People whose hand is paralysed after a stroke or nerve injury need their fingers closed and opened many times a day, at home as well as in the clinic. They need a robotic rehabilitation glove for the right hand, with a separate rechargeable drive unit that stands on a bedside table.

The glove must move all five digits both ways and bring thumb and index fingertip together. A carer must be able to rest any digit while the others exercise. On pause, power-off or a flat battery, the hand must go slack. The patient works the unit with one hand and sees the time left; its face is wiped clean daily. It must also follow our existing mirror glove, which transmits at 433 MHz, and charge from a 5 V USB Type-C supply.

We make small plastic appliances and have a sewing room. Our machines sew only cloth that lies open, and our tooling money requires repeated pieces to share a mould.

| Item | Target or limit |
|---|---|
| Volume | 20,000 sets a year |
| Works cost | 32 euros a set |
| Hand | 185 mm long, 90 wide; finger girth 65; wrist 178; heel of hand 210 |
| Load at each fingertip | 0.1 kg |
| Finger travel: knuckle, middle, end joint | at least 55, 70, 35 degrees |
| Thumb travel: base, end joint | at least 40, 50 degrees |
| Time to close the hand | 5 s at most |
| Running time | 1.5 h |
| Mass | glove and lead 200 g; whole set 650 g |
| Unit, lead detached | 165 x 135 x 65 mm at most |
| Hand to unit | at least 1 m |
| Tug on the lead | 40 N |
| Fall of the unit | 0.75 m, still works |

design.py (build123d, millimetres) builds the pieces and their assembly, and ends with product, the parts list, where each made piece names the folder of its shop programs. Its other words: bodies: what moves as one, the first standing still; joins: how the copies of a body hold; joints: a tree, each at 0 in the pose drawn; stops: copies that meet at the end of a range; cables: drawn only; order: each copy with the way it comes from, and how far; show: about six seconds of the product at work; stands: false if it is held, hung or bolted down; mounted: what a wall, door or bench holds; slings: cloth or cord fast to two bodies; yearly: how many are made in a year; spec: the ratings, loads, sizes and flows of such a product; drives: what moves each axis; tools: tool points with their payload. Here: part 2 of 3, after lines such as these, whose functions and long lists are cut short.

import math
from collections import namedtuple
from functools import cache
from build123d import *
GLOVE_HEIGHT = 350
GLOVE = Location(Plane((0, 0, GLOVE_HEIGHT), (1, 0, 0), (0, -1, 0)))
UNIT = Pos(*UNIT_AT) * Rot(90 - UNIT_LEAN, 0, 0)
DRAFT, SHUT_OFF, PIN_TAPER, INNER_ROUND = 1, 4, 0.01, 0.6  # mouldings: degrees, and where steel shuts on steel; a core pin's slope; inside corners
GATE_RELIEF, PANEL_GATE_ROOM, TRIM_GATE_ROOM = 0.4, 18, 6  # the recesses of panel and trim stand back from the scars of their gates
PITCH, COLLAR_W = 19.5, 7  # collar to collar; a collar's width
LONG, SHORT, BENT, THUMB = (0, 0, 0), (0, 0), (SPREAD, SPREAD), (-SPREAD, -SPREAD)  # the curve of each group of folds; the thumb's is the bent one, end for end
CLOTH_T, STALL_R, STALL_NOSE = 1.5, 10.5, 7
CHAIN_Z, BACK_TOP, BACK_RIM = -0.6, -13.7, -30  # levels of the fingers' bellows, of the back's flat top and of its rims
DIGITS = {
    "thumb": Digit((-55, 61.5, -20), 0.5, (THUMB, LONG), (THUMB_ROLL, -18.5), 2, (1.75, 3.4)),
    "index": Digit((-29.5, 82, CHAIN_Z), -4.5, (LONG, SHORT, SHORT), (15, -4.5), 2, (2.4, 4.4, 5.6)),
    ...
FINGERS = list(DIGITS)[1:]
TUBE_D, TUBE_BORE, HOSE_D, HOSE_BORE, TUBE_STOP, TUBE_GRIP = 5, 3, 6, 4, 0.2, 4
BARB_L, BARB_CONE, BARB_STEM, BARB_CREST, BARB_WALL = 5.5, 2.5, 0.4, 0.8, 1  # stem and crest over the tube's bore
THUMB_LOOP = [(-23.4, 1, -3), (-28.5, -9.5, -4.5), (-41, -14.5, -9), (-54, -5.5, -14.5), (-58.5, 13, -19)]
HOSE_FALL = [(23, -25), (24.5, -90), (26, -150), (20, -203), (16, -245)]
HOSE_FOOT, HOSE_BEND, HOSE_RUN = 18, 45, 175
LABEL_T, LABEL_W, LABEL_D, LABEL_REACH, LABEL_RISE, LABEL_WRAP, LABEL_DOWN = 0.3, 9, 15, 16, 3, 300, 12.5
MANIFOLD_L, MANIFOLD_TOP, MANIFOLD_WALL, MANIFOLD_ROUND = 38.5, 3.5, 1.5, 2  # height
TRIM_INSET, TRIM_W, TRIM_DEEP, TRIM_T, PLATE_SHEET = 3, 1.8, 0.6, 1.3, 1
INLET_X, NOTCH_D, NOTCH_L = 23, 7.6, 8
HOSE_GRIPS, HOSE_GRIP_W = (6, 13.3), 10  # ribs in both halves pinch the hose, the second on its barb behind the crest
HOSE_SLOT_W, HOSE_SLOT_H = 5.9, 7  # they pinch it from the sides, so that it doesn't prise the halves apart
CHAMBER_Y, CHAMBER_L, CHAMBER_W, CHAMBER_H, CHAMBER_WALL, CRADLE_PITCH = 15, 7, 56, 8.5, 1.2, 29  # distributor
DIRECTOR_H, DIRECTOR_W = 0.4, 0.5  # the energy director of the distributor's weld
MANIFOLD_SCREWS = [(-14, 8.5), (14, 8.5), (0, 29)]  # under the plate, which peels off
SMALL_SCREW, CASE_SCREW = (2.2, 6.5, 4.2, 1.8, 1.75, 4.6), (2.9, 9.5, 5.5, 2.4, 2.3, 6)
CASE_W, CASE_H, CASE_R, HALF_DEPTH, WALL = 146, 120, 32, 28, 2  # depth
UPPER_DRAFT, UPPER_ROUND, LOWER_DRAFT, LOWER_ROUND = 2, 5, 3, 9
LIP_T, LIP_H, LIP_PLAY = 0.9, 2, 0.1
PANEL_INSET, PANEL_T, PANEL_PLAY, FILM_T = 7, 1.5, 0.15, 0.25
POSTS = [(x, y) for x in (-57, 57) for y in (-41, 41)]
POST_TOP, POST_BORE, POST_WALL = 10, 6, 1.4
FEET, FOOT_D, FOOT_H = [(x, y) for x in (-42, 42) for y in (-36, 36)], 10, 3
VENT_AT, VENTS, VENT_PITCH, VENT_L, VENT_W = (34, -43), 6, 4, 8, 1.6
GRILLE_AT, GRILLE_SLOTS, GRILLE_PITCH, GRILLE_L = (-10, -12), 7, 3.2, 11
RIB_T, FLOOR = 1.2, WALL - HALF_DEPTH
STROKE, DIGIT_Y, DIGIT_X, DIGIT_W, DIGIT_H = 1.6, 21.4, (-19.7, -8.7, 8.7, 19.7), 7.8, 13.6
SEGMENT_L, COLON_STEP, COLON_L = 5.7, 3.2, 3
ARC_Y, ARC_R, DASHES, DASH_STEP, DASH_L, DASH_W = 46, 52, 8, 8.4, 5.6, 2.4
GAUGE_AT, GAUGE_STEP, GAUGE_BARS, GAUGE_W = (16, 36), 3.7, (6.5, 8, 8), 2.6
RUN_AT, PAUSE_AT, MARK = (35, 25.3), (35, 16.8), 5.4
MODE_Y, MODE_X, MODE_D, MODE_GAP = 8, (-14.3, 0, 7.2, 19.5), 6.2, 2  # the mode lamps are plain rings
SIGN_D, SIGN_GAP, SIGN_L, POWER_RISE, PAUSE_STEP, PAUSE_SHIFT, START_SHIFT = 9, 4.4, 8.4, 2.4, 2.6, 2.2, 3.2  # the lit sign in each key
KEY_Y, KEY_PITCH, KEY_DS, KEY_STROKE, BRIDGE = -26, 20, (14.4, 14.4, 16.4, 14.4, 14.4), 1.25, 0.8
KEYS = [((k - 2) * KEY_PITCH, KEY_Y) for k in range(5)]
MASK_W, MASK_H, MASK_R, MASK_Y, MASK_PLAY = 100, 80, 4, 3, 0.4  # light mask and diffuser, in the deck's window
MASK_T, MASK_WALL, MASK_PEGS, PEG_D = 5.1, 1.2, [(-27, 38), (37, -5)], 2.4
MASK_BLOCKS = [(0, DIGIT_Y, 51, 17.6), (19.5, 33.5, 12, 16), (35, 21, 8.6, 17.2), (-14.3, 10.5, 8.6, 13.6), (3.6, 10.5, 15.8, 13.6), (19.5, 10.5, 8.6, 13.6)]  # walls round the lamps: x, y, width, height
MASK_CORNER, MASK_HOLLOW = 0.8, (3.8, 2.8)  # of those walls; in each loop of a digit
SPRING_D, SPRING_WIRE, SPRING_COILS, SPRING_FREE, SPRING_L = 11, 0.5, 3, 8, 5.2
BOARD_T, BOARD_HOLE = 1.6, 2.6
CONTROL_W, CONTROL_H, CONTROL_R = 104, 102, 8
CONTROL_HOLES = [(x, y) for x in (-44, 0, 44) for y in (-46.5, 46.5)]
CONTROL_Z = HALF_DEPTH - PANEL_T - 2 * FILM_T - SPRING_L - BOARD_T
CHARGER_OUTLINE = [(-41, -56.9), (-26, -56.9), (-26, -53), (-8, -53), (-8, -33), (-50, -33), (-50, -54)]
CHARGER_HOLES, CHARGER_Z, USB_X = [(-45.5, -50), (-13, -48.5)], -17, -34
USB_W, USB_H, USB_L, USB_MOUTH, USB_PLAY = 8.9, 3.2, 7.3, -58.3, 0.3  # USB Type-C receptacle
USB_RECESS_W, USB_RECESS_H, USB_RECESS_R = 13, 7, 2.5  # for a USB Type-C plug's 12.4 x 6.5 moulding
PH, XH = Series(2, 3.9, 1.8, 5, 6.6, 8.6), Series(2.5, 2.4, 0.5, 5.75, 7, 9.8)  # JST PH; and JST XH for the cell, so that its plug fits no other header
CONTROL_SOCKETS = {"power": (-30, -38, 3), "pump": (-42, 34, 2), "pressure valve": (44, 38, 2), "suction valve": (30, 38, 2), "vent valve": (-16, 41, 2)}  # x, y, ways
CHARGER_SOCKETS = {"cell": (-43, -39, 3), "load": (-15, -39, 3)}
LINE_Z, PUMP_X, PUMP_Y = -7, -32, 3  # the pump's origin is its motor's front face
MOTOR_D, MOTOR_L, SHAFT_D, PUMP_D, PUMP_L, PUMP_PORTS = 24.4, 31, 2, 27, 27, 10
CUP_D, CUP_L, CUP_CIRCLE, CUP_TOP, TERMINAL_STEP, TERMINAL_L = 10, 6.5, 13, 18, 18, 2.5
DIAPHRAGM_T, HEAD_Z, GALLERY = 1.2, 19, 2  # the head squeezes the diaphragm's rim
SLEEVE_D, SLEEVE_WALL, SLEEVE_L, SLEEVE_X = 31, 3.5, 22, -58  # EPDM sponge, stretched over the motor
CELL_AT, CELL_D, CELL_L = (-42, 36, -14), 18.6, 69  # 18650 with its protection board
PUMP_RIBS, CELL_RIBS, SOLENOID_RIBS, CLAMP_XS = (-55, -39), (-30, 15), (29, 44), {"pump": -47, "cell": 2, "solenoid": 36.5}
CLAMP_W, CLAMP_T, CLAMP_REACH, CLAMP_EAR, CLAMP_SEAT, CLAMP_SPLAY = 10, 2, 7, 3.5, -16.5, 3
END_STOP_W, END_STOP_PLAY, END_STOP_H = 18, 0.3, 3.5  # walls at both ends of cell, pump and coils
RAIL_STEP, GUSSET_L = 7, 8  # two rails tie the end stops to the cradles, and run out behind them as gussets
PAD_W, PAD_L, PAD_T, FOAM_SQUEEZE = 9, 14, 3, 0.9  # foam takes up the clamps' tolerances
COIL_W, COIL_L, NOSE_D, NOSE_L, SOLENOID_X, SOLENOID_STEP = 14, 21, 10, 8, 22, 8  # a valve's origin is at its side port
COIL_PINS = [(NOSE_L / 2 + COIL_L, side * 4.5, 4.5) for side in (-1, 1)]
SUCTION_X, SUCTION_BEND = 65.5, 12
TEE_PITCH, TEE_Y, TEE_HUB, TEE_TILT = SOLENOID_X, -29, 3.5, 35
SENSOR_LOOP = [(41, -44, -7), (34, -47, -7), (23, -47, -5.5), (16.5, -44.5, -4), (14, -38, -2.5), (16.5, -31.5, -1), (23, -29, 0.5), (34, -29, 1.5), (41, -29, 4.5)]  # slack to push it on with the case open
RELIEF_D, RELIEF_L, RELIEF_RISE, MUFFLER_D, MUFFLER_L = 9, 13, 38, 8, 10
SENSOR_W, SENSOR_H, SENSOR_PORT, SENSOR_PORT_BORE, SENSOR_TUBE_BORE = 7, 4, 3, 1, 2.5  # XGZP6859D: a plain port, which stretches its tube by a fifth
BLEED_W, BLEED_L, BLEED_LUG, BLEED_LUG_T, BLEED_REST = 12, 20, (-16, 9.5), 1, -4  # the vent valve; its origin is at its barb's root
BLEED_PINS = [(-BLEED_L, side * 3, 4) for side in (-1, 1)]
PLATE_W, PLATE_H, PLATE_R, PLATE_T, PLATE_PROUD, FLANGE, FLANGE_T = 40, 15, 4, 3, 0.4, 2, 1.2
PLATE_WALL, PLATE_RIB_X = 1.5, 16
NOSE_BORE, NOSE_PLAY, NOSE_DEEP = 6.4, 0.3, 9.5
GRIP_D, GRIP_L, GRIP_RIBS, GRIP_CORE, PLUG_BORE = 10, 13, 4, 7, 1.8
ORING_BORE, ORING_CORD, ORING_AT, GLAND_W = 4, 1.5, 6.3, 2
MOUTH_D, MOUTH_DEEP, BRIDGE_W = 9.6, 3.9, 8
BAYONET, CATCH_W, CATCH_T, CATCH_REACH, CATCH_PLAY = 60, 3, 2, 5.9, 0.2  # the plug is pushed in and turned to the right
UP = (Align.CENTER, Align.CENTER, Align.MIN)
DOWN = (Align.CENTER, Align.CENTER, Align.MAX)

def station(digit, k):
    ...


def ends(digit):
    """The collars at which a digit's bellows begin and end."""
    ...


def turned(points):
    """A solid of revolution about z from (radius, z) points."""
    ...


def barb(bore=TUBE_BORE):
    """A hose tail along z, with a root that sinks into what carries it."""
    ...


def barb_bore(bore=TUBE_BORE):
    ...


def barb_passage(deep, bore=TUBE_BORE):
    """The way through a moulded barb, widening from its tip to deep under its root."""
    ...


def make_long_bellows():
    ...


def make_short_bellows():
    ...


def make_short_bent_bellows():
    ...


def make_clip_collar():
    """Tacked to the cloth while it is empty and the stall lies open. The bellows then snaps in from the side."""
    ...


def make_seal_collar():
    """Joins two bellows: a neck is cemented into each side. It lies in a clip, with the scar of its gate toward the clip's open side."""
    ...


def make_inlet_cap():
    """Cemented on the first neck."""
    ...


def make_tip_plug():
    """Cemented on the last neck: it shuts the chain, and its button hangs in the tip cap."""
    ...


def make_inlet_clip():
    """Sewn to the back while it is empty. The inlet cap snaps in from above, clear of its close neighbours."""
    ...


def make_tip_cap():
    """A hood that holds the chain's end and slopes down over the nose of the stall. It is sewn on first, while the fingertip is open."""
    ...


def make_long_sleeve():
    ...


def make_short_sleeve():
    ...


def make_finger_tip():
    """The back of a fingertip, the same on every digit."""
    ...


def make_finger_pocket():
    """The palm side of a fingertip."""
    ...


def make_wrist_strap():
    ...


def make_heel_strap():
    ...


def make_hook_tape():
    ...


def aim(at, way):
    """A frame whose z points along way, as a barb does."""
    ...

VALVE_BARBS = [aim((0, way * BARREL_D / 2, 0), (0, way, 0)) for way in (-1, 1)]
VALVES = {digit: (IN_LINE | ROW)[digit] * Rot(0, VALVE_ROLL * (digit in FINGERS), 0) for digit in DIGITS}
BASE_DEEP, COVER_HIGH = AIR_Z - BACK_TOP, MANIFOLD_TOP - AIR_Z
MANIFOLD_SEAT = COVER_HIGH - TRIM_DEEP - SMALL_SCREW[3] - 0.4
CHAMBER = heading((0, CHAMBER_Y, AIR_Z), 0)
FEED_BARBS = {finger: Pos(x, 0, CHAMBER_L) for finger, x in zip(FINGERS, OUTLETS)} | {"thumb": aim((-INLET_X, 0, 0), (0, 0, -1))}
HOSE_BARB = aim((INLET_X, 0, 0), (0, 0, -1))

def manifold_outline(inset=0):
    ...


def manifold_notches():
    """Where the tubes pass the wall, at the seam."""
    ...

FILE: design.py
def manifold_half(high, roof, edge_round):
    """A tray from the seam up, with ribs that cradle the distributor and grip the hose."""
    with BuildPart() as room:
        extrude(manifold_outline(MANIFOLD_WALL), high - roof, taper=2 * DRAFT)
        fillet(room.edges().group_by(Axis.Z)[-1], INNER_ROUND)
    with BuildPart() as ribs:
        with BuildSketch():
            with Locations(*((INLET_X, y) for y in HOSE_GRIPS)):
                Rectangle(HOSE_GRIP_W, RIB_T)
        extrude(amount=high - roof, taper=-DRAFT / 2)
        with BuildSketch(Plane.XZ):
            with Locations((INLET_X, 0)):
                SlotOverall(HOSE_SLOT_H, HOSE_SLOT_W, rotation=90)
        extrude(amount=-CHAMBER_Y, mode=Mode.SUBTRACT)
        with BuildSketch(Plane.XY.offset(CHAMBER_H / 4)):
            with Locations((0, CHAMBER_Y + CHAMBER_L / 2)), GridLocations(CRADLE_PITCH, 0, 2, 1):
                Rectangle(RIB_T, CHAMBER_L + 4)
        extrude(amount=high - roof - CHAMBER_H / 4, taper=-DRAFT / 2)
        with Locations((0, CHAMBER_Y + CHAMBER_L / 2)):
            Box(CHAMBER_W, CHAMBER_L + 0.2, CHAMBER_H, mode=Mode.SUBTRACT)
    with BuildPart() as half:
        extrude(manifold_outline(), high, taper=2 * DRAFT)
        fillet(half.edges().group_by(Axis.Z)[-1], edge_round)
        add([room.part, manifold_notches()], mode=Mode.SUBTRACT)
        add(ribs.part)
    return half.part


def boss(screw, high):
    """A boss that hangs from z = 0, and the pilot hole for a thread-forming screw."""
    pilot, across = screw[4] / 2, screw[5] / 2
    deep, slope = high - 0.3, math.tan(math.radians(DRAFT))
    return turned([(0, -deep), (pilot - PIN_TAPER * deep, -deep), (pilot, -0.4), (pilot + 0.3, 0), (across, 0), (across + slope * high, -high), (0, -high)])


def make_manifold_base():
    tip = MANIFOLD_SEAT - MANIFOLD_WALL
    with BuildPart() as base:
        add(manifold_half(BASE_DEEP, MANIFOLD_WALL, 0.8).mirror(Plane.XY))
        with Locations(*((x, y, tip) for x, y in MANIFOLD_SCREWS)):
            add(boss(SMALL_SCREW, BASE_DEEP - MANIFOLD_WALL + tip + 0.2))
    return base.part


def make_manifold_cover():
    d, _, head, _, _, across = SMALL_SCREW
    tip, roof = MANIFOLD_SEAT - MANIFOLD_WALL, COVER_HIGH - TRIM_DEEP
    with BuildPart() as cover:
        add(manifold_half(COVER_HIGH, MANIFOLD_WALL + TRIM_DEEP, MANIFOLD_ROUND))
        with BuildSketch(Plane.XY.offset(COVER_HIGH)):
            add(manifold_outline(TRIM_INSET - 0.1))
            with Locations((0, TRIM_INSET - 0.1)):
                Trapezoid(TRIM_GATE_ROOM, GATE_RELIEF, 20, rotation=180, align=(Align.CENTER, Align.MIN))
        extrude(amount=-TRIM_DEEP, mode=Mode.SUBTRACT)
        with Locations(*((x, y, roof) for x, y in MANIFOLD_SCREWS)):
            Cone(across / 2 + 1.25, across / 2 + 1.35, roof - tip + 0.8, align=DOWN)
            Cylinder(head / 2 + 0.3, roof - MANIFOLD_SEAT, align=DOWN, mode=Mode.SUBTRACT)
            Cylinder(d / 2 + 0.15, roof, align=DOWN, mode=Mode.SUBTRACT)
        with Locations(*((x, y, tip) for x, y in MANIFOLD_SCREWS)):  # the base's bosses drop in here
            Cylinder(across / 2 + 0.1, 1, align=DOWN, mode=Mode.SUBTRACT)
    return cover.part


def make_manifold_trim():
    with BuildPart() as trim:
        with BuildSketch():
            add(manifold_outline(TRIM_INSET))
            add(manifold_outline(TRIM_INSET + TRIM_W), mode=Mode.SUBTRACT)
        extrude(amount=TRIM_T)
        chamfer(trim.faces().sort_by(Axis.Z)[-1].edges(), 0.3)
    return trim.part


def make_manifold_plate():
    with BuildPart() as plate:
        extrude(manifold_outline(TRIM_INSET + TRIM_W + 0.1), PLATE_SHEET, dir=(0, 0, 1))
    return plate.part


def make_distributor():
    """The air chamber with its four forward outlets; z runs toward the fingers."""
    with BuildPart() as chamber:
        with BuildSketch(Plane.XY.offset(CHAMBER_WALL)):
            SlotOverall(CHAMBER_W, CHAMBER_H)
        extrude(amount=CHAMBER_L - CHAMBER_WALL, taper=DRAFT)
        with BuildSketch(Plane.XY.offset(CHAMBER_WALL)):
            SlotOverall(CHAMBER_W - 2 * CHAMBER_WALL, CHAMBER_H - 2 * CHAMBER_WALL)
        extrude(amount=CHAMBER_L - 2 * CHAMBER_WALL, taper=DRAFT, mode=Mode.SUBTRACT)
        fillet(chamber.edges().group_by(Axis.Z)[-2], INNER_ROUND)
        with Locations(*(FEED_BARBS[finger] for finger in FINGERS)):
            add(barb())
            add(barb_passage(2 * CHAMBER_WALL), mode=Mode.SUBTRACT)
    return chamber.part


def energy_director():
    """A closed, sharp ridge in the middle of the lid's weld face."""
    with BuildSketch(Plane.XY.offset(CHAMBER_WALL)) as middle:
        SlotOverall(CHAMBER_W - CHAMBER_WALL, CHAMBER_H - CHAMBER_WALL)
    with BuildPart() as ridge:
        with BuildSketch(Plane.YZ):
            with Locations(((CHAMBER_H - CHAMBER_WALL) / 2, CHAMBER_WALL)):
                Polygon((-DIRECTOR_W / 2, 0), (DIRECTOR_W / 2, 0), (0, DIRECTOR_H), align=None)
        sweep(path=middle.sketch.wire())
    return ridge.part


def make_distributor_lid():
    """Takes the hose and feeds the thumb. Its rim locates it for the ultrasonic weld, and keeps the flash out of the chamber."""
    with BuildPart() as lid:
        with BuildSketch():
            SlotOverall(CHAMBER_W, CHAMBER_H)
        extrude(amount=CHAMBER_WALL)
        with BuildSketch(Plane.XY.offset(CHAMBER_WALL)):
            for less, mode in ((0.2, Mode.ADD), (2.2, Mode.SUBTRACT)):
                SlotOverall(CHAMBER_W - 2 * CHAMBER_WALL - less, CHAMBER_H - 2 * CHAMBER_WALL - less, mode=mode)
        extrude(amount=1)
        add(energy_director())
        for place, bore in ((FEED_BARBS["thumb"], TUBE_BORE), (HOSE_BARB, HOSE_BORE)):
            with Locations(place):
                add(barb(bore))
                add(barb_passage(CHAMBER_WALL, bore), mode=Mode.SUBTRACT)
    return lid.part


# ---------------------------------------------------------------- Tubes, cut from the reel
def on(place, run):
    return (place * Pos(0, 0, run)).position


def way_of(place):
    return on(place, 1) - place.position


def swept(path, d=TUBE_D, bore=TUBE_BORE):
    with BuildPart() as pipe:
        with BuildSketch(Plane(path @ 0, z_dir=path % 0)):
            Circle(d / 2)
            Circle(bore / 2, mode=Mode.SUBTRACT)
        sweep(path=path)
    return pipe.part


def curve(points, first, last):
    return Edge.make_spline([Vector(point) for point in points], [first, last], scale=False)


def tube_path(start, end, through=()):
    """From the root of one barb to the root of another."""
    with BuildLine() as path:
        Line(on(start, TUBE_STOP), on(start, TUBE_GRIP))
        add(curve([on(start, TUBE_GRIP), *through, on(end, TUBE_GRIP)], way_of(start), -way_of(end)))
        Line(on(end, TUBE_GRIP), on(end, TUBE_STOP))
    return path.wire()


def straight_tube(start, end):
    return swept(Edge.make_line(on(start, TUBE_STOP), on(end, TUBE_STOP)))


def branch_barbs(digit):
    return VALVES[digit] * VALVE_BARBS[1], station(digit, 0) * aim((0, 0, -COLLAR_W / 2), (0, 0, -1))


def feed_path(digit):
    return tube_path(CHAMBER * FEED_BARBS[digit], VALVES[digit] * VALVE_BARBS[0], THUMB_LOOP if digit == "thumb" else ())


def branch_tube(digit):
    return swept(tube_path(*branch_barbs(digit)))


def make_thumb_feed():
    return swept(feed_path("thumb"))


def make_thumb_tube():
    return straight_tube(*branch_barbs("thumb"))


def make_index_feed():
    return swept(feed_path("index"))


def make_index_tube():
    return branch_tube("index")


def make_middle_feed():
    return swept(feed_path("middle"))


def make_middle_tube():
    return branch_tube("middle")


def make_ring_feed():
    return swept(feed_path("ring"))


def make_ring_tube():
    return branch_tube("ring")


def make_little_feed():
    return swept(feed_path("little"))


def make_little_tube():
    return straight_tube(*branch_barbs("little"))


def label_place():
    path = feed_path("thumb")
    at = 1 - LABEL_DOWN / path.length
    return Location(Plane(path @ at, x_dir=(path % at).cross(Vector(0, 0, 1)), z_dir=path % at))


def make_label():
    """A self-adhesive flag, its tail wrapped round the thumb's tube; z along the tube."""
    radius = TUBE_D / 2
    with BuildPart() as label:
        with BuildSketch(Plane.XZ.offset(radius)):
            Rectangle(LABEL_REACH, LABEL_W, align=(Align.MIN, Align.CENTER))
            with Locations((LABEL_REACH, LABEL_RISE)):
                Circle(LABEL_D / 2)
        extrude(amount=LABEL_T)
        with BuildSketch(Plane.YZ):
            with Locations((-radius - LABEL_T / 2, 0)):
                Rectangle(LABEL_T, LABEL_W)
        revolve(axis=-Axis.Z, revolution_arc=LABEL_WRAP)
    return label.part


# ---------------------------------------------------------------- Pump unit: places
FLIP = Rot(180, 0, 0)
PANEL_Z = HALF_DEPTH - PANEL_T
FILM_Z = PANEL_Z - FILM_T
DECK_Z, BOARD_TOP = FILM_Z - WALL, CONTROL_Z + BOARD_T
SOCKET = Pos(0, -CASE_H / 2 - PLATE_PROUD, 0) * Rot(90, 0, 0)
PLUG = SOCKET * Rot(0, 0, -BAYONET / 2)
SOCKET_BARB = aim((0, 0, -NOSE_DEEP - PLATE_WALL), (0, 0, -1))
PUMP = Pos(PUMP_X, PUMP_Y, LINE_Z) * Rot(0, 90, 0)
PUMP_BARBS = {"outlet": Pos(0, -PUMP_PORTS / 2, PUMP_L), "inlet": Pos(0, PUMP_PORTS / 2, PUMP_L)}
PRESSURE_VALVE = Pos(SOLENOID_X, PUMP_Y - SOLENOID_STEP, LINE_Z)
SUCTION_VALVE = Pos(SOLENOID_X, PUMP_Y + SOLENOID_STEP, LINE_Z) * Rot(-90, 0, 0)
COMMON, NORMALLY_SHUT, NORMALLY_OPEN = aim((-NOSE_L / 2, 0, 0), (-1, 0, 0)), aim((0, -NOSE_D / 2, 0), (0, -1, 0)), aim((NOSE_L / 2 + COIL_L, 0, 0), (1, 0, 0))
TEES = [Pos(k * TEE_PITCH, TEE_Y, LINE_Z) * Rot(turn, 0, 0) for k, turn in ((0, 90 - TEE_TILT), (1, -90), (-1, RELIEF_RISE - 90), (2, 90))]  # to the socket, the pressure valve, the relief valve, the sensor
TEE_LEFT, TEE_RIGHT, TEE_BRANCH = (aim(Vector(way) * TEE_HUB, way) for way in ((-1, 0, 0), (1, 0, 0), (0, 0, 1)))
LINK_L = TEE_PITCH - 2 * TEE_HUB
LINKS = [*(place * TEE_LEFT for place in TEES), TEES[2] * TEE_BRANCH]
RELIEF = LINKS[-1] * Pos(0, 0, LINK_L) * FLIP
BLEED = Pos(TEE_HUB - 2 * TEE_PITCH, TEE_Y, LINE_Z)
BLEED_SEAT = BLEED * Pos(*BLEED_LUG, -BLEED_W / 2)
SENSOR = Pos(2 * TEE_PITCH, TEE_Y, CONTROL_Z) * FLIP
USB_Z = CHARGER_Z + BOARD_T + USB_H / 2
CLAMPS = {  # middle, half the width of what is held
    "pump": ((CLAMP_XS["pump"], PUMP_Y, LINE_Z), SLEEVE_D / 2 - FOAM_SQUEEZE),
    "cell": ((CLAMP_XS["cell"], *CELL_AT[1:]), CELL_D / 2),
    "solenoid": ((CLAMP_XS["solenoid"], PUMP_Y, LINE_Z), SOLENOID_STEP + COIL_W / 2),
}
PAD_Z = {"cell": CELL_AT[2] + CELL_D / 2 - FOAM_SQUEEZE, "solenoid": LINE_Z + COIL_W / 2 - FOAM_SQUEEZE}
PADS = [(CLAMP_XS["cell"], CELL_AT[1], PAD_Z["cell"]), *((CLAMP_XS["solenoid"], PUMP_Y + side * SOLENOID_STEP, PAD_Z["solenoid"]) for side in (-1, 1))]
CLAMP_SCREWS = [(x, y + side * (half + CLAMP_REACH)) for (x, y, _), half in CLAMPS.values() for side in (-1, 1)]
SOCKETS = {name: (Pos(x, y, CONTROL_Z) * FLIP, ways) for name, (x, y, ways) in CONTROL_SOCKETS.items()}
SOCKETS |= {name: (Pos(x, y, CHARGER_Z + BOARD_T), ways) for name, (x, y, ways) in CHARGER_SOCKETS.items()}


# ---------------------------------------------------------------- Shells
def case_outline(inset=0):
    with BuildSketch() as outline:
        RectangleRounded(CASE_W - 2 * inset, CASE_H - 2 * inset, CASE_R - inset)
    return outline.sketch


def case_form(inset, deep, taper, edge_round):
    """Half of the case, from the seam up or down."""
    with BuildPart() as form:
        extrude(case_outline(inset), abs(deep), taper=taper)
        fillet(form.edges().group_by(Axis.Z)[-1], edge_round)
    return form.part if deep > 0 else form.part.mirror(Plane.XY)


def socket_window():
    """Each shell has half of it. Its sides and its mouth lean from the seam, because the mould's halves shut on each other there."""
    high = PLATE_H / 2 + 0.1
    with BuildPart() as window:
        with BuildSketch(Plane(SOCKET).offset(1)) as mouth:
            Trapezoid(PLATE_W + 0.8, high, 90 - SHUT_OFF, align=(Align.CENTER, Align.MIN))
            fillet(mouth.vertices().group_by(Axis.Y)[-1], PLATE_R)
        extrude(amount=-PLATE_T - 1.5)
        split(bisect_by=Plane(SOCKET * Pos(0, 0, 0.8) * Rot(-SHUT_OFF, 0, 0)), keep=Keep.BOTTOM)
        mirror(about=Plane.XY)
    return window.part


def wall_rib(x, y0, y1, top, foot=FLOOR - 0.5):
    """A drafted rib across the case, from its foot to its top."""
    with BuildPart() as rib:
        with BuildSketch(Plane.XY.offset(foot)):
            with Locations((x, (y0 + y1) / 2)):
                Rectangle(RIB_T + 0.3, abs(y1 - y0))
        extrude(amount=top - foot, taper=0.6)
    return rib.part


def flange_ribs(room, foot, way):
    """Two ribs that back the socket plate's flange."""
    back = -CASE_H / 2 - PLATE_PROUD + PLATE_T + FLANGE_T + 0.1
    with BuildPart() as ribs:
        for x in (-PLATE_RIB_X, PLATE_RIB_X):
            add(wall_rib(x, -CASE_H / 2, back + 2.4, way * 3, foot))
        with Locations((0, back, 0)):
            Box(PLATE_W, 8, PLATE_H + 2 * FLANGE + 0.4, align=(Align.CENTER, Align.MAX, Align.CENTER), mode=Mode.SUBTRACT)
        add(room, mode=Mode.INTERSECT)
    return ribs.part


def deck_window():
    with BuildPart() as window:
        with BuildSketch(Plane.XY.offset(DECK_Z)):
            with Locations((0, MASK_Y)):
                RectangleRounded(MASK_W + 2 * MASK_PLAY, MASK_H + 2 * MASK_PLAY, MASK_R)
        extrude(amount=WALL)
    return window.part


def make_upper_shell():
    with BuildPart() as shell:
        add(case_form(0, HALF_DEPTH, UPPER_DRAFT, UPPER_ROUND))
        add(case_form(WALL, DECK_Z, UPPER_DRAFT, WALL), mode=Mode.SUBTRACT)
        extrude(case_outline(WALL - LIP_T - LIP_PLAY), LIP_H + 0.2, mode=Mode.SUBTRACT)
        with BuildSketch(Plane.XY.offset(FILM_Z)):
            add(case_outline(PANEL_INSET - PANEL_PLAY))
            with Locations((0, CASE_H / 2 - PANEL_INSET + PANEL_PLAY)):
                Trapezoid(PANEL_GATE_ROOM, GATE_RELIEF, 20, align=(Align.CENTER, Align.MIN))
        extrude(amount=PANEL_T + FILM_T, mode=Mode.SUBTRACT)
        add([deck_window(), socket_window()], mode=Mode.SUBTRACT)
        add(flange_ribs(case_form(WALL / 2, FILM_Z - 1, UPPER_DRAFT, 3), DECK_Z + 0.5, 1))
        with Locations(*(Pos(x, y, POST_TOP) * FLIP for x, y in POSTS)):
            add(boss(CASE_SCREW, DECK_Z - POST_TOP + 0.2))
        with Locations(*((x, y, BOARD_TOP) for x, y in CONTROL_HOLES)):
            Cone(SMALL_SCREW[5] / 2, SMALL_SCREW[5] / 2 + 0.1, DECK_Z - BOARD_TOP, align=UP)
            Cylinder(SMALL_SCREW[4] / 2, FILM_Z - BOARD_TOP, align=UP, mode=Mode.SUBTRACT)
    return shell.part


def usb_opening():
    """The receptacle's window, at the bottom of a recess for the plug."""
    face = USB_MOUTH - 0.1
    with BuildPart() as opening:
        with BuildSketch(Plane.XZ.offset(-face)):
            with Locations((USB_X, USB_Z)):
                SlotOverall(USB_W + 2 * USB_PLAY, USB_H + 2 * USB_PLAY)
        extrude(amount=-2)
        with BuildSketch(Plane.XZ.offset(-face)):
            with Locations((USB_X, USB_Z)):
                RectangleRounded(USB_RECESS_W, USB_RECESS_H, USB_RECESS_R)
        extrude(amount=3)
    return opening.part


def vent_slots():
    with BuildPart() as slots:
        with BuildSketch(Plane.XY.offset(-HALF_DEPTH)):
            with Locations(VENT_AT), GridLocations(VENT_PITCH, 0, VENTS, 1):
                SlotOverall(VENT_L, VENT_W, rotation=90)
        extrude(amount=WALL)
    return slots.part


def grille_slots():
    with BuildPart() as slots:
        with BuildSketch(Plane.YZ.offset(CASE_W / 2 + 1)):
            with Locations(GRILLE_AT), GridLocations(GRILLE_PITCH, 0, GRILLE_SLOTS, 1):
                SlotOverall(GRILLE_L, VENT_W, rotation=90)
        extrude(amount=-2 * WALL)
    return slots.part


def end_stops(first, last, y, top):
    """Two walls that keep what lies between x = first and last from sliding in a drop."""
    off = END_STOP_PLAY + RIB_T / 2
    return [wall_rib(x, y - END_STOP_W / 2, y + END_STOP_W / 2, top) for x in (first - off, last + off)]


def rails(first, last, y, top):
    """Two drafted ribs along the case, through the end stops at x = first and last, and down to the floor behind them."""
    left, right, foot = first - END_STOP_PLAY - RIB_T, last + END_STOP_PLAY + RIB_T, FLOOR - 0.5
    with BuildPart() as pair:
        with BuildSketch(Plane.XY.offset(foot)):
            with Locations((0, y)), GridLocations(0, 2 * RAIL_STEP, 1, 2):
                Rectangle(CASE_W, RIB_T + 0.3)
        extrude(amount=top - foot, taper=0.6)
        with BuildSketch(Plane.XZ):
            Polygon((left - GUSSET_L, foot), (right + GUSSET_L, foot), (right, top), (left, top), align=None)
        extrude(amount=CASE_H / 2, both=True, mode=Mode.INTERSECT)
        add(case_form(WALL / 2, FLOOR - 1, LOWER_DRAFT, LOWER_ROUND - 1), mode=Mode.INTERSECT)
    return pair.part


def make_lower_shell():
    seat, slope = POST_TOP - WALL, math.tan(math.radians(DRAFT))
    mouth = POST_BORE / 2 + slope * (seat + HALF_DEPTH)
    cell_bay, coil_end, coil_bed = (CELL_AT[0], CELL_AT[0] + CELL_L, CELL_AT[1], CELL_AT[2] - 3), SOLENOID_X + NOSE_L / 2 + COIL_L, LINE_Z - COIL_W / 2
    with BuildPart() as inside:
        for x in PUMP_RIBS:
            add(wall_rib(x, PUMP_Y - SLEEVE_D / 2 - 1, PUMP_Y + SLEEVE_D / 2 + 1, LINE_Z - 5))
        for x in CELL_RIBS:
            add(wall_rib(x, CELL_AT[1] - CELL_D / 2 - 1.5, CELL_AT[1] + CELL_D / 2 + 1.5, CELL_AT[2] - 3))
        add([rails(*cell_bay), rails(PUMP_X - MOTOR_L, coil_end, PUMP_Y, coil_bed)])
        for x in SOLENOID_RIBS:
            add(wall_rib(x, PUMP_Y - CLAMPS["solenoid"][1] - 2, PUMP_Y + CLAMPS["solenoid"][1] + 2, LINE_Z - COIL_W / 2 + 2.5))
        with Locations(PUMP * Pos(0, 0, (PUMP_L - MOTOR_L) / 2)):
            Cylinder(CLAMPS["pump"][1], MOTOR_L + PUMP_L + RIB_T, mode=Mode.SUBTRACT)
        with Locations(Pos(*CELL_AT) * Rot(0, 90, 0) * Pos(0, 0, CELL_L / 2)):
            Cylinder(CELL_D / 2, CELL_L + RIB_T, mode=Mode.SUBTRACT)
        with Locations(*((CLAMP_XS["solenoid"], PUMP_Y + side * SOLENOID_STEP, LINE_Z) for side in (-1, 1))):
            Box(COIL_L, COIL_W + 0.2, COIL_W, mode=Mode.SUBTRACT)
        add([*end_stops(*cell_bay), *end_stops(PUMP_X - MOTOR_L, PUMP_X + PUMP_L, PUMP_Y, coil_bed)])
        add(end_stops(coil_end - COIL_L, coil_end, PUMP_Y, coil_bed + END_STOP_H))
        with Locations(*((SOLENOID_X, PUMP_Y + side * SOLENOID_STEP, LINE_Z) for side in (-1, 1))):
            Cylinder(NOSE_D / 2 + END_STOP_PLAY, NOSE_L, rotation=(0, 90, 0), mode=Mode.SUBTRACT)
        add(wall_rib(BLEED.position.X + BLEED_REST, TEE_Y - 1, TEE_Y + BLEED_W / 3, BLEED_SEAT.position.Z))
        with Locations(BLEED_SEAT):
            add(boss(SMALL_SCREW, BLEED_SEAT.position.Z - FLOOR + 0.2))
        with Locations(*((x, y, CLAMP_SEAT) for x, y in CLAMP_SCREWS)):
            add(boss(CASE_SCREW, CLAMP_SEAT - FLOOR + 0.2))
        with Locations(*((x, y, CHARGER_Z) for x, y in CHARGER_HOLES)):
            add(boss(SMALL_SCREW, CHARGER_Z - FLOOR + 0.2))
        with Locations(*POSTS):
            add(turned([(0, FLOOR - 0.5), (mouth + POST_WALL, FLOOR - 0.5), (POST_BORE / 2 + POST_WALL, POST_TOP + 1), (CASE_SCREW[5] / 2 + 0.3, POST_TOP + 1), (CASE_SCREW[5] / 2 + 0.15, POST_TOP), (0, POST_TOP)]))
        add(flange_ribs(case_form(WALL / 2, FLOOR - 1, LOWER_DRAFT, LOWER_ROUND - 1), FLOOR - 0.5, -1))
    with BuildPart() as shell:
        add(case_form(0, -HALF_DEPTH, LOWER_DRAFT, LOWER_ROUND))
        extrude(case_outline(WALL - LIP_T), LIP_H)
        extrude(case_outline(WALL), LIP_H, mode=Mode.SUBTRACT)
        add(case_form(WALL, FLOOR, LOWER_DRAFT, LOWER_ROUND - WALL), mode=Mode.SUBTRACT)
        add([socket_window(), usb_opening(), vent_slots(), grille_slots()], mode=Mode.SUBTRACT)
        add(inside.part)
        with Locations(*((x, y, seat) for x, y in POSTS)):
            Cone(mouth, POST_BORE / 2, seat + HALF_DEPTH, align=DOWN, mode=Mode.SUBTRACT)
            Cylinder(CASE_SCREW[0] / 2 + 0.15, WALL, align=UP, mode=Mode.SUBTRACT)
    return shell.part


def clamp_place(name):
    return Pos(*CLAMPS[name][0][:2], CLAMP_SEAT)


def clamp_room(name, grow=0):
    """The hollow of a saddle along x, between splayed legs: round on the pump's sleeve, flat over a pad."""
    (_, _, middle), half = CLAMPS[name]
    flat, splay = name in PAD_Z, math.tan(math.radians(CLAMP_SPLAY))
    wide = half + grow + 0.2 * flat
    high = (PAD_Z[name] + PAD_T + grow if flat else middle) - CLAMP_SEAT
    with BuildPart() as room:
        with BuildSketch(Plane.YZ):
            Trapezoid(2 * (wide + splay * high), high, 90 - CLAMP_SPLAY, align=(Align.CENTER, Align.MIN))
            if not flat:
                with Locations((0, high)):
                    Circle(wide)
        extrude(amount=CLAMP_W, both=True)
    return room.part


def clamp(name):
    """A saddle with two screws."""
    half = CLAMPS[name][1]
    with BuildPart() as saddle:
        Box(2 * CLAMP_W, 4 * (half + CLAMP_REACH), CLAMP_T, align=UP)
        add(clamp_room(name, CLAMP_T))
        add(clamp_room(name), mode=Mode.SUBTRACT)
        with BuildSketch():
            RectangleRounded(CLAMP_W, 2 * (half + CLAMP_REACH + CLAMP_EAR), 3)
        extrude(amount=SLEEVE_D, taper=DRAFT, mode=Mode.INTERSECT)
        with GridLocations(0, 2 * (half + CLAMP_REACH), 1, 2):
            Cylinder(CASE_SCREW[0] / 2 + 0.15, 2 * CLAMP_T, mode=Mode.SUBTRACT)
    return saddle.part


def make_pump_clamp():
    return clamp("pump")


def make_cell_clamp():
    return clamp("cell")


def make_solenoid_clamp():
    return clamp("solenoid")


def make_clamp_pad():
    with BuildPart() as pad:
        with BuildSketch():
            RectangleRounded(PAD_W, PAD_L, 1)
        extrude(amount=PAD_T)
    return pad.part


# ---------------------------------------------------------------- Display and keys
SEGMENTS = [(0, DIGIT_H / 2, 0), *((x * DIGIT_W / 2, y * DIGIT_H / 4, 90) for x, y in ((1, 1), (1, -1))), (0, -DIGIT_H / 2, 0),
            *((-DIGIT_W / 2, y * DIGIT_H / 4, 90) for y in (-1, 1)), (0, 0, 0)]
DASH_TURNS = [(k - (DASHES - 1) / 2) * DASH_STEP for k in range(DASHES)]
LAMPS = {  # bars that a lamp lights: x, y, angle, length, width
    "timer": [(x + dx, DIGIT_Y + dy, turn, SEGMENT_L, STROKE) for x in DIGIT_X for dx, dy, turn in SEGMENTS],
    "colon": [(0, DIGIT_Y + side * COLON_STEP, 90, COLON_L, 2) for side in (1, -1)],
    "level": [(ARC_R * math.sin(math.radians(turn)), ARC_Y - ARC_R * math.cos(math.radians(turn)), turn, DASH_L, DASH_W) for turn in DASH_TURNS],
    "gauge": [(GAUGE_AT[0] + k * GAUGE_STEP, GAUGE_AT[1], 90, long, GAUGE_W) for k, long in enumerate(GAUGE_BARS)],
}
SIGNS = [*((x, MODE_Y) for x in MODE_X), RUN_AT, PAUSE_AT]


def lamp_bars(less=0):
    with BuildSketch() as bars:
        for x, y, turn, long, wide in sum(LAMPS.values(), []):
            with Locations((x, y)):
                RectangleRounded(long - 2 * less, wide - 2 * less, 0.7 - less, rotation=turn)
    return bars.sketch


def open_ring(d, gap, gaps=(90,)):
    with BuildSketch() as ring:
        Circle(d / 2)
        Circle(d / 2 - KEY_STROKE, mode=Mode.SUBTRACT)
        for turn in gaps:
            Rectangle(d, gap, rotation=turn, align=(Align.MIN, Align.CENTER), mode=Mode.SUBTRACT)
    return ring.sketch

def windows():
    """All that lights up on the face."""
    stroke = KEY_STROKE + 0.2
    with BuildSketch() as lit:
        add(lamp_bars())
        for key, d in zip(KEYS, KEY_DS):
            with Locations(key):
                add(open_ring(d, BRIDGE, (90, 270)))
        with Locations(*((x, MODE_Y) for x in MODE_X)):
            add(open_ring(MODE_D, MODE_GAP))
        with Locations(KEYS[0], KEYS[2]):  # mode, power
            add(open_ring(SIGN_D, SIGN_GAP))
        with Locations(KEYS[2]), Locations((0, POWER_RISE)):
            Rectangle(stroke, MARK)
        with Locations(KEYS[1], KEYS[3]):  # plus, minus
            Rectangle(SIGN_L, stroke)
        with Locations(KEYS[1]):
            Rectangle(stroke, SIGN_L)
        with Locations(PAUSE_AT, (KEYS[4][0] + PAUSE_SHIFT, KEY_Y)), GridLocations(PAUSE_STEP, 0, 2, 1):  # pause, start
            Rectangle(stroke, MARK)
        with Locations(RUN_AT, (KEYS[4][0] - START_SHIFT, KEY_Y)):
            RegularPolygon(MARK / 2 + 0.2, 3, align=None)
    return lit.sketch


def make_panel():
    """One closed, smoked sheet over display and keys: only what is lit shows brightly."""
    with BuildPart() as face:
        extrude(case_outline(PANEL_INSET), PANEL_T)
    return face.part


def make_face_film():
    with BuildPart() as film:
        with BuildSketch():
            add(case_outline(PANEL_INSET))
            add(windows(), mode=Mode.SUBTRACT)
        extrude(amount=FILM_T)
    return film.part


def mask_outline():
    with BuildSketch() as outline:
        with Locations((0, MASK_Y)):
            RectangleRounded(MASK_W, MASK_H, MASK_R)
    return outline.sketch


def make_diffuser():
    """Milky film, too thin to carry light from one well to the next."""
    with BuildPart() as film:
        extrude(mask_outline(), FILM_T)
    return film.part


def mask_wells():
    """One for each lamp and each key, widening from the board up."""
    with BuildPart() as wells:
        with BuildSketch(Plane.XY.offset(MASK_T)):
            add(lamp_bars(-0.06))
            with Locations(*SIGNS):
                Circle(MODE_D / 2)
            for key, d in zip(KEYS, KEY_DS):
                with Locations(key):
                    Circle(d / 2 + 0.2)
            with Locations(*((x, DIGIT_Y) for x in DIGIT_X)), GridLocations(0, DIGIT_H / 2, 1, 2):
                RectangleRounded(*MASK_HOLLOW, 1)
        extrude(amount=-MASK_T, taper=DRAFT / 2)
    return wells.part


def make_light_mask():
    """Stuck on the control board; its walls reach up to the diffuser."""
    under = MASK_T - MASK_WALL
    with BuildPart() as mask:
        with BuildSketch(Plane.XY.offset(MASK_T)):
            add(mask_outline())
        extrude(amount=-MASK_WALL, taper=DRAFT)
        with BuildSketch(Plane.XY.offset(under)) as walls:
            for x, y, wide, high in MASK_BLOCKS:
                with Locations((x, y)):
                    Rectangle(wide, high)
            fillet(walls.vertices(), MASK_CORNER)
            SlotArc(Edge.make_circle(ARC_R, Plane((0, ARC_Y, 0)), 270 + DASH_TURNS[0] - DASH_STEP / 4, 270 + DASH_TURNS[-1] + DASH_STEP / 4), DASH_W + 2 * MASK_WALL)
            for key, d in zip(KEYS, KEY_DS):
                with Locations(key):
                    Circle(d / 2 + MASK_WALL)
            with Locations(*MASK_PEGS):
                Circle((PEG_D + MASK_WALL) / 2)
        extrude(amount=-under, taper=DRAFT / 2)
        fillet([edge for root in mask.faces().filter_by(Plane.XY).sort_by(Axis.Z)[-2].inner_wires() for edge in root.edges()], INNER_ROUND)
        add(mask_wells(), mode=Mode.SUBTRACT)
        with Locations(*MASK_PEGS):
            Cylinder(PEG_D / 2, BOARD_T, align=DOWN)
    return mask.part


def make_touch_spring():
    with BuildPart() as spring:
        Cylinder(SPRING_D / 2, SPRING_L, align=UP)
        Cylinder(SPRING_D / 2 - SPRING_WIRE, SPRING_L, align=UP, mode=Mode.SUBTRACT)
    return spring.part


def make_control_board():
    with BuildPart() as board:
        with BuildSketch():
            RectangleRounded(CONTROL_W, CONTROL_H, CONTROL_R)
            with Locations(*CONTROL_HOLES, *MASK_PEGS):
                Circle(BOARD_HOLE / 2, mode=Mode.SUBTRACT)
        extrude(amount=BOARD_T)
    return board.part


def make_charger_board():
    with BuildPart() as board:
        with BuildSketch() as outline:
            Polygon(*CHARGER_OUTLINE, align=None)
            fillet(outline.vertices(), 1)
            with Locations(*CHARGER_HOLES):
                Circle(BOARD_HOLE / 2, mode=Mode.SUBTRACT)
        extrude(amount=BOARD_T)
    return board.part


# ---------------------------------------------------------------- Air socket and hose plug: z points out of the case
def socket_pocket():
    with BuildPart() as pocket:
        with BuildSketch(Plane.XY.offset(-PLATE_T - FLANGE_T)):
            RectangleRounded(PLATE_W - 2 * PLATE_WALL, PLATE_H - 2 * PLATE_WALL, PLATE_R - PLATE_WALL)
        extrude(amount=PLATE_T + FLANGE_T - PLATE_WALL, taper=DRAFT)
    return pocket.part


def socket_mouth():
    """A keyhole for the plug's collar and its two catches."""
    with BuildPart() as mouth:
        Cone(MOUTH_D / 2 - 0.07, MOUTH_D / 2, MOUTH_DEEP, align=DOWN)
        with BuildSketch():
            RectangleRounded(2 * (CATCH_REACH + CATCH_PLAY), CATCH_W + 2 * CATCH_PLAY, 0.3, rotation=BAYONET / 2)
        extrude(amount=-PLATE_WALL)
    return mouth.part


def make_air_socket():
    bore, floor = NOSE_BORE / 2, -NOSE_DEEP - PLATE_WALL
    with BuildPart() as plate:
        with BuildSketch(Plane.XY.offset(-PLATE_T)):
            RectangleRounded(PLATE_W + 2 * FLANGE, PLATE_H + 2 * FLANGE, PLATE_R + FLANGE)
        extrude(amount=-FLANGE_T)
        with BuildSketch(Plane.XY.offset(-PLATE_T)):
            RectangleRounded(PLATE_W, PLATE_H, PLATE_R)
        extrude(amount=PLATE_T, taper=DRAFT)
        fillet(plate.edges().group_by(Axis.Z)[-1], 0.6)
        add(socket_pocket(), mode=Mode.SUBTRACT)
        with BuildSketch(Plane.XY.offset(-PLATE_WALL)):  # two bridges carry the sleeve, and stop the catches
            Rectangle(BRIDGE_W, PLATE_H - 2 * PLATE_WALL + 0.6)
            for turn in (BAYONET / 2, -BAYONET / 2):
                Rectangle(PLATE_H, CATCH_W + CATCH_PLAY, rotation=turn, mode=Mode.SUBTRACT)
            Rectangle(PLATE_H, CATCH_W, mode=Mode.SUBTRACT)
        extrude(amount=-MOUTH_DEEP, taper=DRAFT)
        add(turned([(0, floor), (bore + PLATE_WALL - 0.2, floor), (bore + PLATE_WALL, -MOUTH_DEEP), (0, -MOUTH_DEEP)]))
        with Locations(SOCKET_BARB):
            add(barb())
        wall = [(bore + PIN_TAPER * (ORING_AT - deep), -deep) for deep in (NOSE_DEEP, MOUTH_DEEP + 0.9)]
        add([socket_mouth(), turned([(0, -NOSE_DEEP), *wall, (bore + 0.4, -MOUTH_DEEP), (0, -MOUTH_DEEP)])], mode=Mode.SUBTRACT)
        with Locations(SOCKET_BARB):
            add(barb_passage(2 * PLATE_WALL), mode=Mode.SUBTRACT)
    return plate.part


def plug_bore(way):
    """Half of the plug's bore, which widens toward each end."""
    waist, far = GRIP_L / 3, 3 * GRIP_L
    return turned([(0, waist), (PLUG_BORE / 2, waist), (PLUG_BORE / 2 + PIN_TAPER * far, waist + way * far), (0, waist + way * far)])


def make_hose_plug():
    nose, gland, tip, step = (NOSE_BORE - NOSE_PLAY) / 2, ORING_BORE / 2, 0.5 - NOSE_DEEP, GRIP_L / (2 * GRIP_RIBS - 1)
    collar, step_z = (MOUTH_D - NOSE_PLAY) / 2 - 0.05, CATCH_PLAY - MOUTH_DEEP
    ribs = [point for k in range(GRIP_RIBS) for point in ((GRIP_CORE / 2, 2 * k * step), (GRIP_D / 2, 2 * k * step), (GRIP_D / 2, (2 * k + 1) * step), (GRIP_CORE / 2, (2 * k + 1) * step))]
    with BuildPart() as plug:
        add(turned([(0, tip), (nose - 0.5, tip), (nose, tip + 0.8), (nose, -ORING_AT - GLAND_W / 2), (gland, -ORING_AT - GLAND_W / 2), (gland, GLAND_W / 2 - ORING_AT),
                    (nose, GLAND_W / 2 - ORING_AT), (nose, step_z), (collar, step_z), (collar, 0), *ribs[1:-1], (0, GRIP_L)]))
        with Locations((0, 0, -PLATE_WALL - CATCH_PLAY)):
            Box(2 * CATCH_REACH, CATCH_W, CATCH_T, align=DOWN)
        with Locations((0, 0, GRIP_L)):
            add(barb(HOSE_BORE))
        add([plug_bore(way) for way in (1, -1)], mode=Mode.SUBTRACT)
    return plug.part


def make_plug_seal():
    with BuildPart() as ring:
        Torus((ORING_BORE + ORING_CORD) / 2, ORING_CORD / 2)
    return ring.part


def hose_path():
    start, end, floor = GLOVE * CHAMBER * HOSE_BARB, UNIT * SOCKET * Pos(0, 0, GRIP_L), HOSE_D / 2
    x, y, far = end.position.X, start.position.Y, start.position.Y + HOSE_BEND + HOSE_RUN
    near, down = on(end, BARB_L).Y - 4, Vector(0, 0, -1)
    with BuildLine() as path:
        Line(on(start, TUBE_STOP), on(start, CHAMBER_Y + 3))
        add(curve([on(start, CHAMBER_Y + 3), *((u, y, GLOVE_HEIGHT + v) for u, v in HOSE_FALL), (HOSE_FOOT, y, floor + HOSE_BEND)], down, down))
        TangentArc((HOSE_FOOT, y, floor + HOSE_BEND), (HOSE_FOOT, y + HOSE_BEND, floor), tangent=down)
        Line((HOSE_FOOT, y + HOSE_BEND, floor), (HOSE_FOOT, far, floor))
        TangentArc((HOSE_FOOT, far, floor), (x, far, floor), tangent=(0, 1, 0))
        Line((x, far, floor), (x, near + HOSE_BEND, floor))
        TangentArc((x, near + HOSE_BEND, floor), (x, near, floor + HOSE_BEND), tangent=(0, -1, 0))
        add(curve([(x, near, floor + HOSE_BEND), on(end, BARB_L)], -down, -way_of(end)))
        Line(on(end, BARB_L), on(end, TUBE_STOP))
    return path.wire()


def make_hose():
    return swept(hose_path(), HOSE_D, HOSE_BORE)


# ---------------------------------------------------------------- Bought units. The pump runs along z from its motor's front face
def make_pump_motor():
    with BuildPart() as motor:
        Cylinder(MOTOR_D / 2, MOTOR_L, align=DOWN)
        fillet(motor.edges().filter_by(GeomType.CIRCLE), 0.8)
        with Locations((0, 0, -MOTOR_L)):
            Cylinder(3.2, 1.5, align=DOWN)
            with GridLocations(0, TERMINAL_STEP, 1, 2):
                Box(2, 0.4, TERMINAL_L, align=DOWN)
        Cylinder(SHAFT_D / 2 + 0.02, MOTOR_L - 2, align=DOWN, mode=Mode.SUBTRACT)
    return motor.part


def make_pump_rotor():
    """The motor's shaft with the eccentric and the rocker that works the cups in turn."""
    with BuildPart() as rotor:
        with Locations((0, 0, 2.2 - MOTOR_L)):
            Cylinder(SHAFT_D / 2, MOTOR_L, align=UP)
        with Locations((0, 0, 1.6)):
            Cylinder(4, 5.4, align=UP)
        with Locations(Pos(0, 0, 7.5) * Rot(10, 0, 0)):
            Cylinder(8.5, 2.6)
    return rotor.part


def make_pump_crankcase():
    with BuildPart() as case:
        Cylinder(PUMP_D / 2, CUP_TOP, align=UP)
        Cylinder(SHAFT_D, CUP_TOP, align=UP, mode=Mode.SUBTRACT)
        with Locations((0, 0, 1.5)):
            Cylinder(PUMP_D / 2 - 2, CUP_TOP - 5, align=UP, mode=Mode.SUBTRACT)
        with Locations((0, 0, CUP_TOP)), PolarLocations(CUP_CIRCLE / 2, 3):
            Cylinder(CUP_D / 2, CUP_L, align=DOWN, mode=Mode.SUBTRACT)
        with Locations((0, 0, CUP_TOP / 3)):  # breathers
            Cylinder(1, PUMP_D + 1, rotation=(90, 0, 0), mode=Mode.SUBTRACT)
    return case.part


def make_pump_diaphragm():
    with BuildPart() as diaphragm:
        with Locations((0, 0, CUP_TOP)):
            Cylinder(PUMP_D / 2, DIAPHRAGM_T, align=UP)
            with PolarLocations(CUP_CIRCLE / 2, 3):
                Cone(CUP_D / 2 - 1, CUP_D / 2, CUP_L, align=DOWN)
        with Locations((0, 0, CUP_TOP + DIAPHRAGM_T)), PolarLocations(CUP_CIRCLE / 2, 3):
            Cone(CUP_D / 2 - 1.8, CUP_D / 2 - 0.7, CUP_L, align=DOWN, mode=Mode.SUBTRACT)
    return diaphragm.part


def make_pump_head():
    # Each cup draws from the outer gallery and delivers into the middle one; the flaps are left out
    with BuildPart() as head:
        with Locations((0, 0, PUMP_L)):
            Cylinder(PUMP_D / 2, PUMP_L - HEAD_Z, align=DOWN)
        fillet(head.edges().group_by(Axis.Z)[-1], 1.5)
        with Locations((0, 0, PUMP_L)), PolarLocations(PUMP_D / 2 - 4, 3, 60):  # the heads of its three screws
            Cylinder(1.9, 1.2, align=UP)
        with BuildSketch(Plane.XY.offset(HEAD_Z + GALLERY)):
            Circle(CUP_CIRCLE / 2 + 2 * GALLERY)
            Circle(CUP_CIRCLE / 2 + GALLERY, mode=Mode.SUBTRACT)
            Circle(PUMP_PORTS / 2 - GALLERY + 0.8)
            with Locations((0, PUMP_PORTS / 2 + GALLERY), (0, 1 - PUMP_PORTS / 2)):
                Rectangle(GALLERY, 2 * GALLERY + 1.4)
        extrude(amount=GALLERY, mode=Mode.SUBTRACT)
        for radius in (GALLERY + 1.2, CUP_CIRCLE / 2 + 1.5 * GALLERY):
            with Locations((0, 0, HEAD_Z)), PolarLocations(radius, 3):
                Cylinder(0.8, 1.5 * GALLERY, align=UP, mode=Mode.SUBTRACT)
        with Locations(*PUMP_BARBS.values()):
            add(barb())
            add(barb_passage(PUMP_L - HEAD_Z - 1.5 * GALLERY), mode=Mode.SUBTRACT)
    return head.part


def make_pump_sleeve():
    with BuildPart() as sleeve:
        Cylinder(SLEEVE_D / 2, SLEEVE_L, align=UP)
        Cylinder(SLEEVE_D / 2 - SLEEVE_WALL, SLEEVE_L, align=UP, mode=Mode.SUBTRACT)
    return sleeve.part


def make_solenoid_valve():
    """Three ways, along x: common in front, normally shut at the side, normally open behind."""
    with BuildPart() as valve:
        with Locations((NOSE_L / 2 + COIL_L / 2, 0, 0)):
            Box(COIL_L, COIL_W, COIL_W)
            for side in (1, -1):  # the coil shows between the yoke's arms
                with Locations((0, side * COIL_W / 2, 0)):
                    Box(COIL_L - 3, 2, COIL_W - 2.4, mode=Mode.SUBTRACT)
        Cylinder(NOSE_D / 2, NOSE_L, rotation=(0, 90, 0))
        with Locations(COMMON, NORMALLY_SHUT, NORMALLY_OPEN):
            add(barb())
        with Locations(*COIL_PINS):
            Box(TERMINAL_L, 0.8, 0.8, align=(Align.MIN, Align.CENTER, Align.CENTER))
        Cylinder(barb_bore() / 2, 4 * COIL_L, rotation=(0, 90, 0), mode=Mode.SUBTRACT)
        with Locations(NORMALLY_SHUT * Pos(0, 0, BARB_L)):  # up to the seat that the plunger shuts
            Cylinder(barb_bore() / 2, BARB_L + NOSE_D / 2 - 2, align=DOWN, mode=Mode.SUBTRACT)
    return valve.part


def make_vent_valve():
    """Two ways, along x: open from its barb to the room, until current draws its plunger on to the seat."""
    with BuildPart() as valve:
        with Locations((-BLEED_L / 2, 0, 0)):
            Box(BLEED_L, BLEED_W, BLEED_W)
            for side in (1, -1):  # the coil shows between the yoke's arms
                with Locations((0, side * BLEED_W / 2, 0)):
                    Box(BLEED_L - 3, 2, BLEED_W - 2.4, mode=Mode.SUBTRACT)
        with BuildSketch(Plane.XY.offset(-BLEED_W / 2)):
            with Locations(BLEED_LUG):
                SlotCenterPoint((0, -BLEED_W / 4), (0, 0), BLEED_W / 2)
                Circle(SMALL_SCREW[0] / 2 + 0.15, mode=Mode.SUBTRACT)
        extrude(amount=BLEED_LUG_T)
        with Locations(aim((0, 0, 0), (1, 0, 0))):
            add(barb())
        with Locations(*BLEED_PINS):
            Box(TERMINAL_L, 0.8, 0.8, align=(Align.MAX, Align.CENTER, Align.CENTER))
        Cylinder(barb_bore() / 2, 4 * BLEED_L, rotation=(0, 90, 0), mode=Mode.SUBTRACT)
    return valve.part


def tee(branch):
    with BuildPart() as fitting:
        Cylinder(TUBE_D / 2 - 0.2, 2 * TEE_HUB, rotation=(0, 90, 0))
        Cylinder(TUBE_D / 2 - 0.4, TEE_HUB, align=UP)
        for place, bore in ((TEE_LEFT, TUBE_BORE), (TEE_RIGHT, TUBE_BORE), (TEE_BRANCH, branch)):
            with Locations(place):
                add(barb(bore))
        Cylinder(barb_bore() / 2 + 0.05, TEE_PITCH, rotation=(0, 90, 0), mode=Mode.SUBTRACT)
        Cylinder(barb_bore() / 2, TEE_PITCH, align=UP, mode=Mode.SUBTRACT)
    return fitting.part


def make_tee():
    return tee(TUBE_BORE)


def make_reducing_tee():
    return tee(SENSOR_TUBE_BORE)


def make_relief_valve():
    with BuildPart() as valve:
        Cylinder(RELIEF_D / 2, RELIEF_L, align=DOWN)
        chamfer(valve.edges().filter_by(GeomType.CIRCLE), 0.8)
        add(barb())
        Cylinder(barb_bore() / 2, 2 * BARB_L, mode=Mode.SUBTRACT)
    return valve.part


def make_muffler():
    with BuildPart() as muffler:
        Cylinder(MUFFLER_D / 2, MUFFLER_L, align=UP)
        fillet(muffler.edges().group_by(Axis.Z)[-1], 2)
        Cylinder((TUBE_BORE + BARB_STEM) / 2 - 0.03, MUFFLER_L - 2, align=UP, mode=Mode.SUBTRACT)
    return muffler.part


def make_pressure_sensor():
    with BuildPart() as sensor:
        Box(SENSOR_W, SENSOR_W, SENSOR_H, align=UP)
        with Locations((0, 0, SENSOR_H)):
            Cylinder(SENSOR_PORT / 2, BARB_L, align=UP)
        chamfer(sensor.edges().sort_by(Axis.Z)[-1], 0.3)
        with Locations((0, 0, SENSOR_H - 1)):
            Cylinder(SENSOR_PORT_BORE / 2, 2 * BARB_L, align=UP, mode=Mode.SUBTRACT)
    return sensor.part


def make_cell():
    with BuildPart() as cell:
        Cylinder(CELL_D / 2, CELL_L, align=UP)
        fillet(cell.edges().filter_by(GeomType.CIRCLE), 0.8)
    return cell.part


def make_outlet_tube():
    return swept(tube_path(PUMP * PUMP_BARBS["outlet"], PRESSURE_VALVE * COMMON))


def make_inlet_tube():
    return swept(tube_path(PUMP * PUMP_BARBS["inlet"], SUCTION_VALVE * COMMON))


def make_pressure_tube():
    return straight_tube(PRESSURE_VALVE * NORMALLY_SHUT, TEES[1] * TEE_BRANCH)


def make_suction_tube():
    start, end = on(SUCTION_VALVE * NORMALLY_OPEN, TUBE_STOP), on(TEES[-1] * TEE_RIGHT, TUBE_STOP)
    with BuildLine() as path:
        FilletPolyline(start, (SUCTION_X, start.Y, LINE_Z), (SUCTION_X, end.Y, LINE_Z), end, radius=SUCTION_BEND)
    return swept(path.wire())


def make_link_tube():
    return straight_tube(Location(), Pos(0, 0, LINK_L) * FLIP)


def make_socket_tube():
    return swept(tube_path(TEES[0] * TEE_BRANCH, SOCKET * SOCKET_BARB))


def make_sensor_tube():
    return swept(tube_path(TEES[-1] * TEE_BRANCH, SENSOR * Pos(0, 0, SENSOR_H), SENSOR_LOOP), bore=SENSOR_TUBE_BORE)


def header(ways, series=PH):
    """A JST header, with its keyway."""
    with BuildPart() as socket:
        Box(ways * series.pitch + series.ends, series.width, series.high, align=UP)
        add(housing(ways, series, -0.04), mode=Mode.SUBTRACT)
    return socket.part


def housing(ways, series=PH, grow=0):
    with BuildPart() as plug:
        with Locations((0, 0, series.plug_top)):
            Box(ways * series.pitch + series.plug_ends + grow, series.width - 1.5 + grow, series.plug_top - 2, align=DOWN)
            with Locations((0, series.width / 2 - 0.75, 0)):
                Box(series.pitch + grow, 1.5, series.plug_top - 2, align=DOWN)
    return plug.part


def make_header_two_way():
    return header(2)


def make_header_three_way():
    return header(3)


def make_header_xh():
    return header(3, XH)


def make_plug_xh():
    return housing(3, XH)


def make_plug_two_way():
    return housing(2)


def make_plug_three_way():
    return housing(3)


def make_usb_socket():
    """USB Type-C, its mouth at z = 0."""
    with BuildPart() as socket:
        with BuildSketch():
            SlotOverall(USB_W, USB_H)
        extrude(amount=-USB_L)
        with BuildSketch():
            SlotOverall(8.34, 2.56)
            Rectangle(6.69, 0.7, mode=Mode.SUBTRACT)
        extrude(amount=-6.2, mode=Mode.SUBTRACT)
    return socket.part


def make_foot():
    with BuildPart() as foot:
        Cone(FOOT_D / 2 - 0.8, FOOT_D / 2, FOOT_H, align=DOWN)
    return foot.part


def screw(size):
    d, long, head, high = size[:4]
    with BuildPart() as pan:
        add(turned([(0, -long), (d / 10, -long), (d / 2, 0.8 * d - long), (d / 2, 0), (head / 2, 0), (head / 2, 0.55 * high), (head / 3, high), (0, high)]))
        with Locations((0, 0, high)):
            for turn in (0, 90):
                Box(head / 2, d / 5, high, rotation=(0, 0, turn), mode=Mode.SUBTRACT)
    return pan.part


def make_small_screw():
    return screw(SMALL_SCREW)


def make_case_screw():
    return screw(CASE_SCREW)


# ---------------------------------------------------------------- Copies
CLIPS = [(digit, k) for digit in DIGITS for k in range(1, ends(digit)[-1])]
SEALS = [(digit, k) for digit in DIGITS for k in ends(digit)[1:-1]]
KINDS = {LONG: "Long bellows", SHORT: "Short bellows", BENT: "Short bent bellows", THUMB: "Short bent bellows"}
SLEEVES = {kind: [digit for digit in DIGITS if DIGITS[digit].sleeve == groups] for kind, groups in (("Long sleeve", 2), ("Short sleeve", 1))}
ROOT = GLOVE * Pos(0, 0, BACK_TOP - CLOTH_T)
SECTIONS = {kind: [(digit, n) for digit in DIGITS for n, bends in enumerate(DIGITS[digit].bellows) if KINDS[bends] == kind] for kind in KINDS.values()}
TWO_WAY, THREE_WAY = ([name for name, (_, ways) in SOCKETS.items() if ways == count and name != "cell"] for count in (2, 3))


def bellows_places(kind):
    return [GLOVE * (station(digit, len(THUMB)) * Rot(0, 180, 0) if DIGITS[digit].bellows[n] == THUMB else station(digit, ends(digit)[n])) for digit, n in SECTIONS[kind]]


if __name__ == "__main__":
    clip_collar, inlet_clip, tip_cap = make_clip_collar(), make_inlet_clip(), make_tip_cap()
    seal_collar, inlet_cap, tip_plug = make_seal_collar(), make_inlet_cap(), make_tip_plug()
    long_bellows, short_bellows, short_bent_bellows = make_long_bellows(), make_short_bellows(), make_short_bent_bellows()
    long_sleeve, short_sleeve, tip, pocket = make_long_sleeve(), make_short_sleeve(), make_finger_tip(), make_finger_pocket()
    wrist_strap, heel_strap, hook_tape = make_wrist_strap(), make_heel_strap(), make_hook_tape()
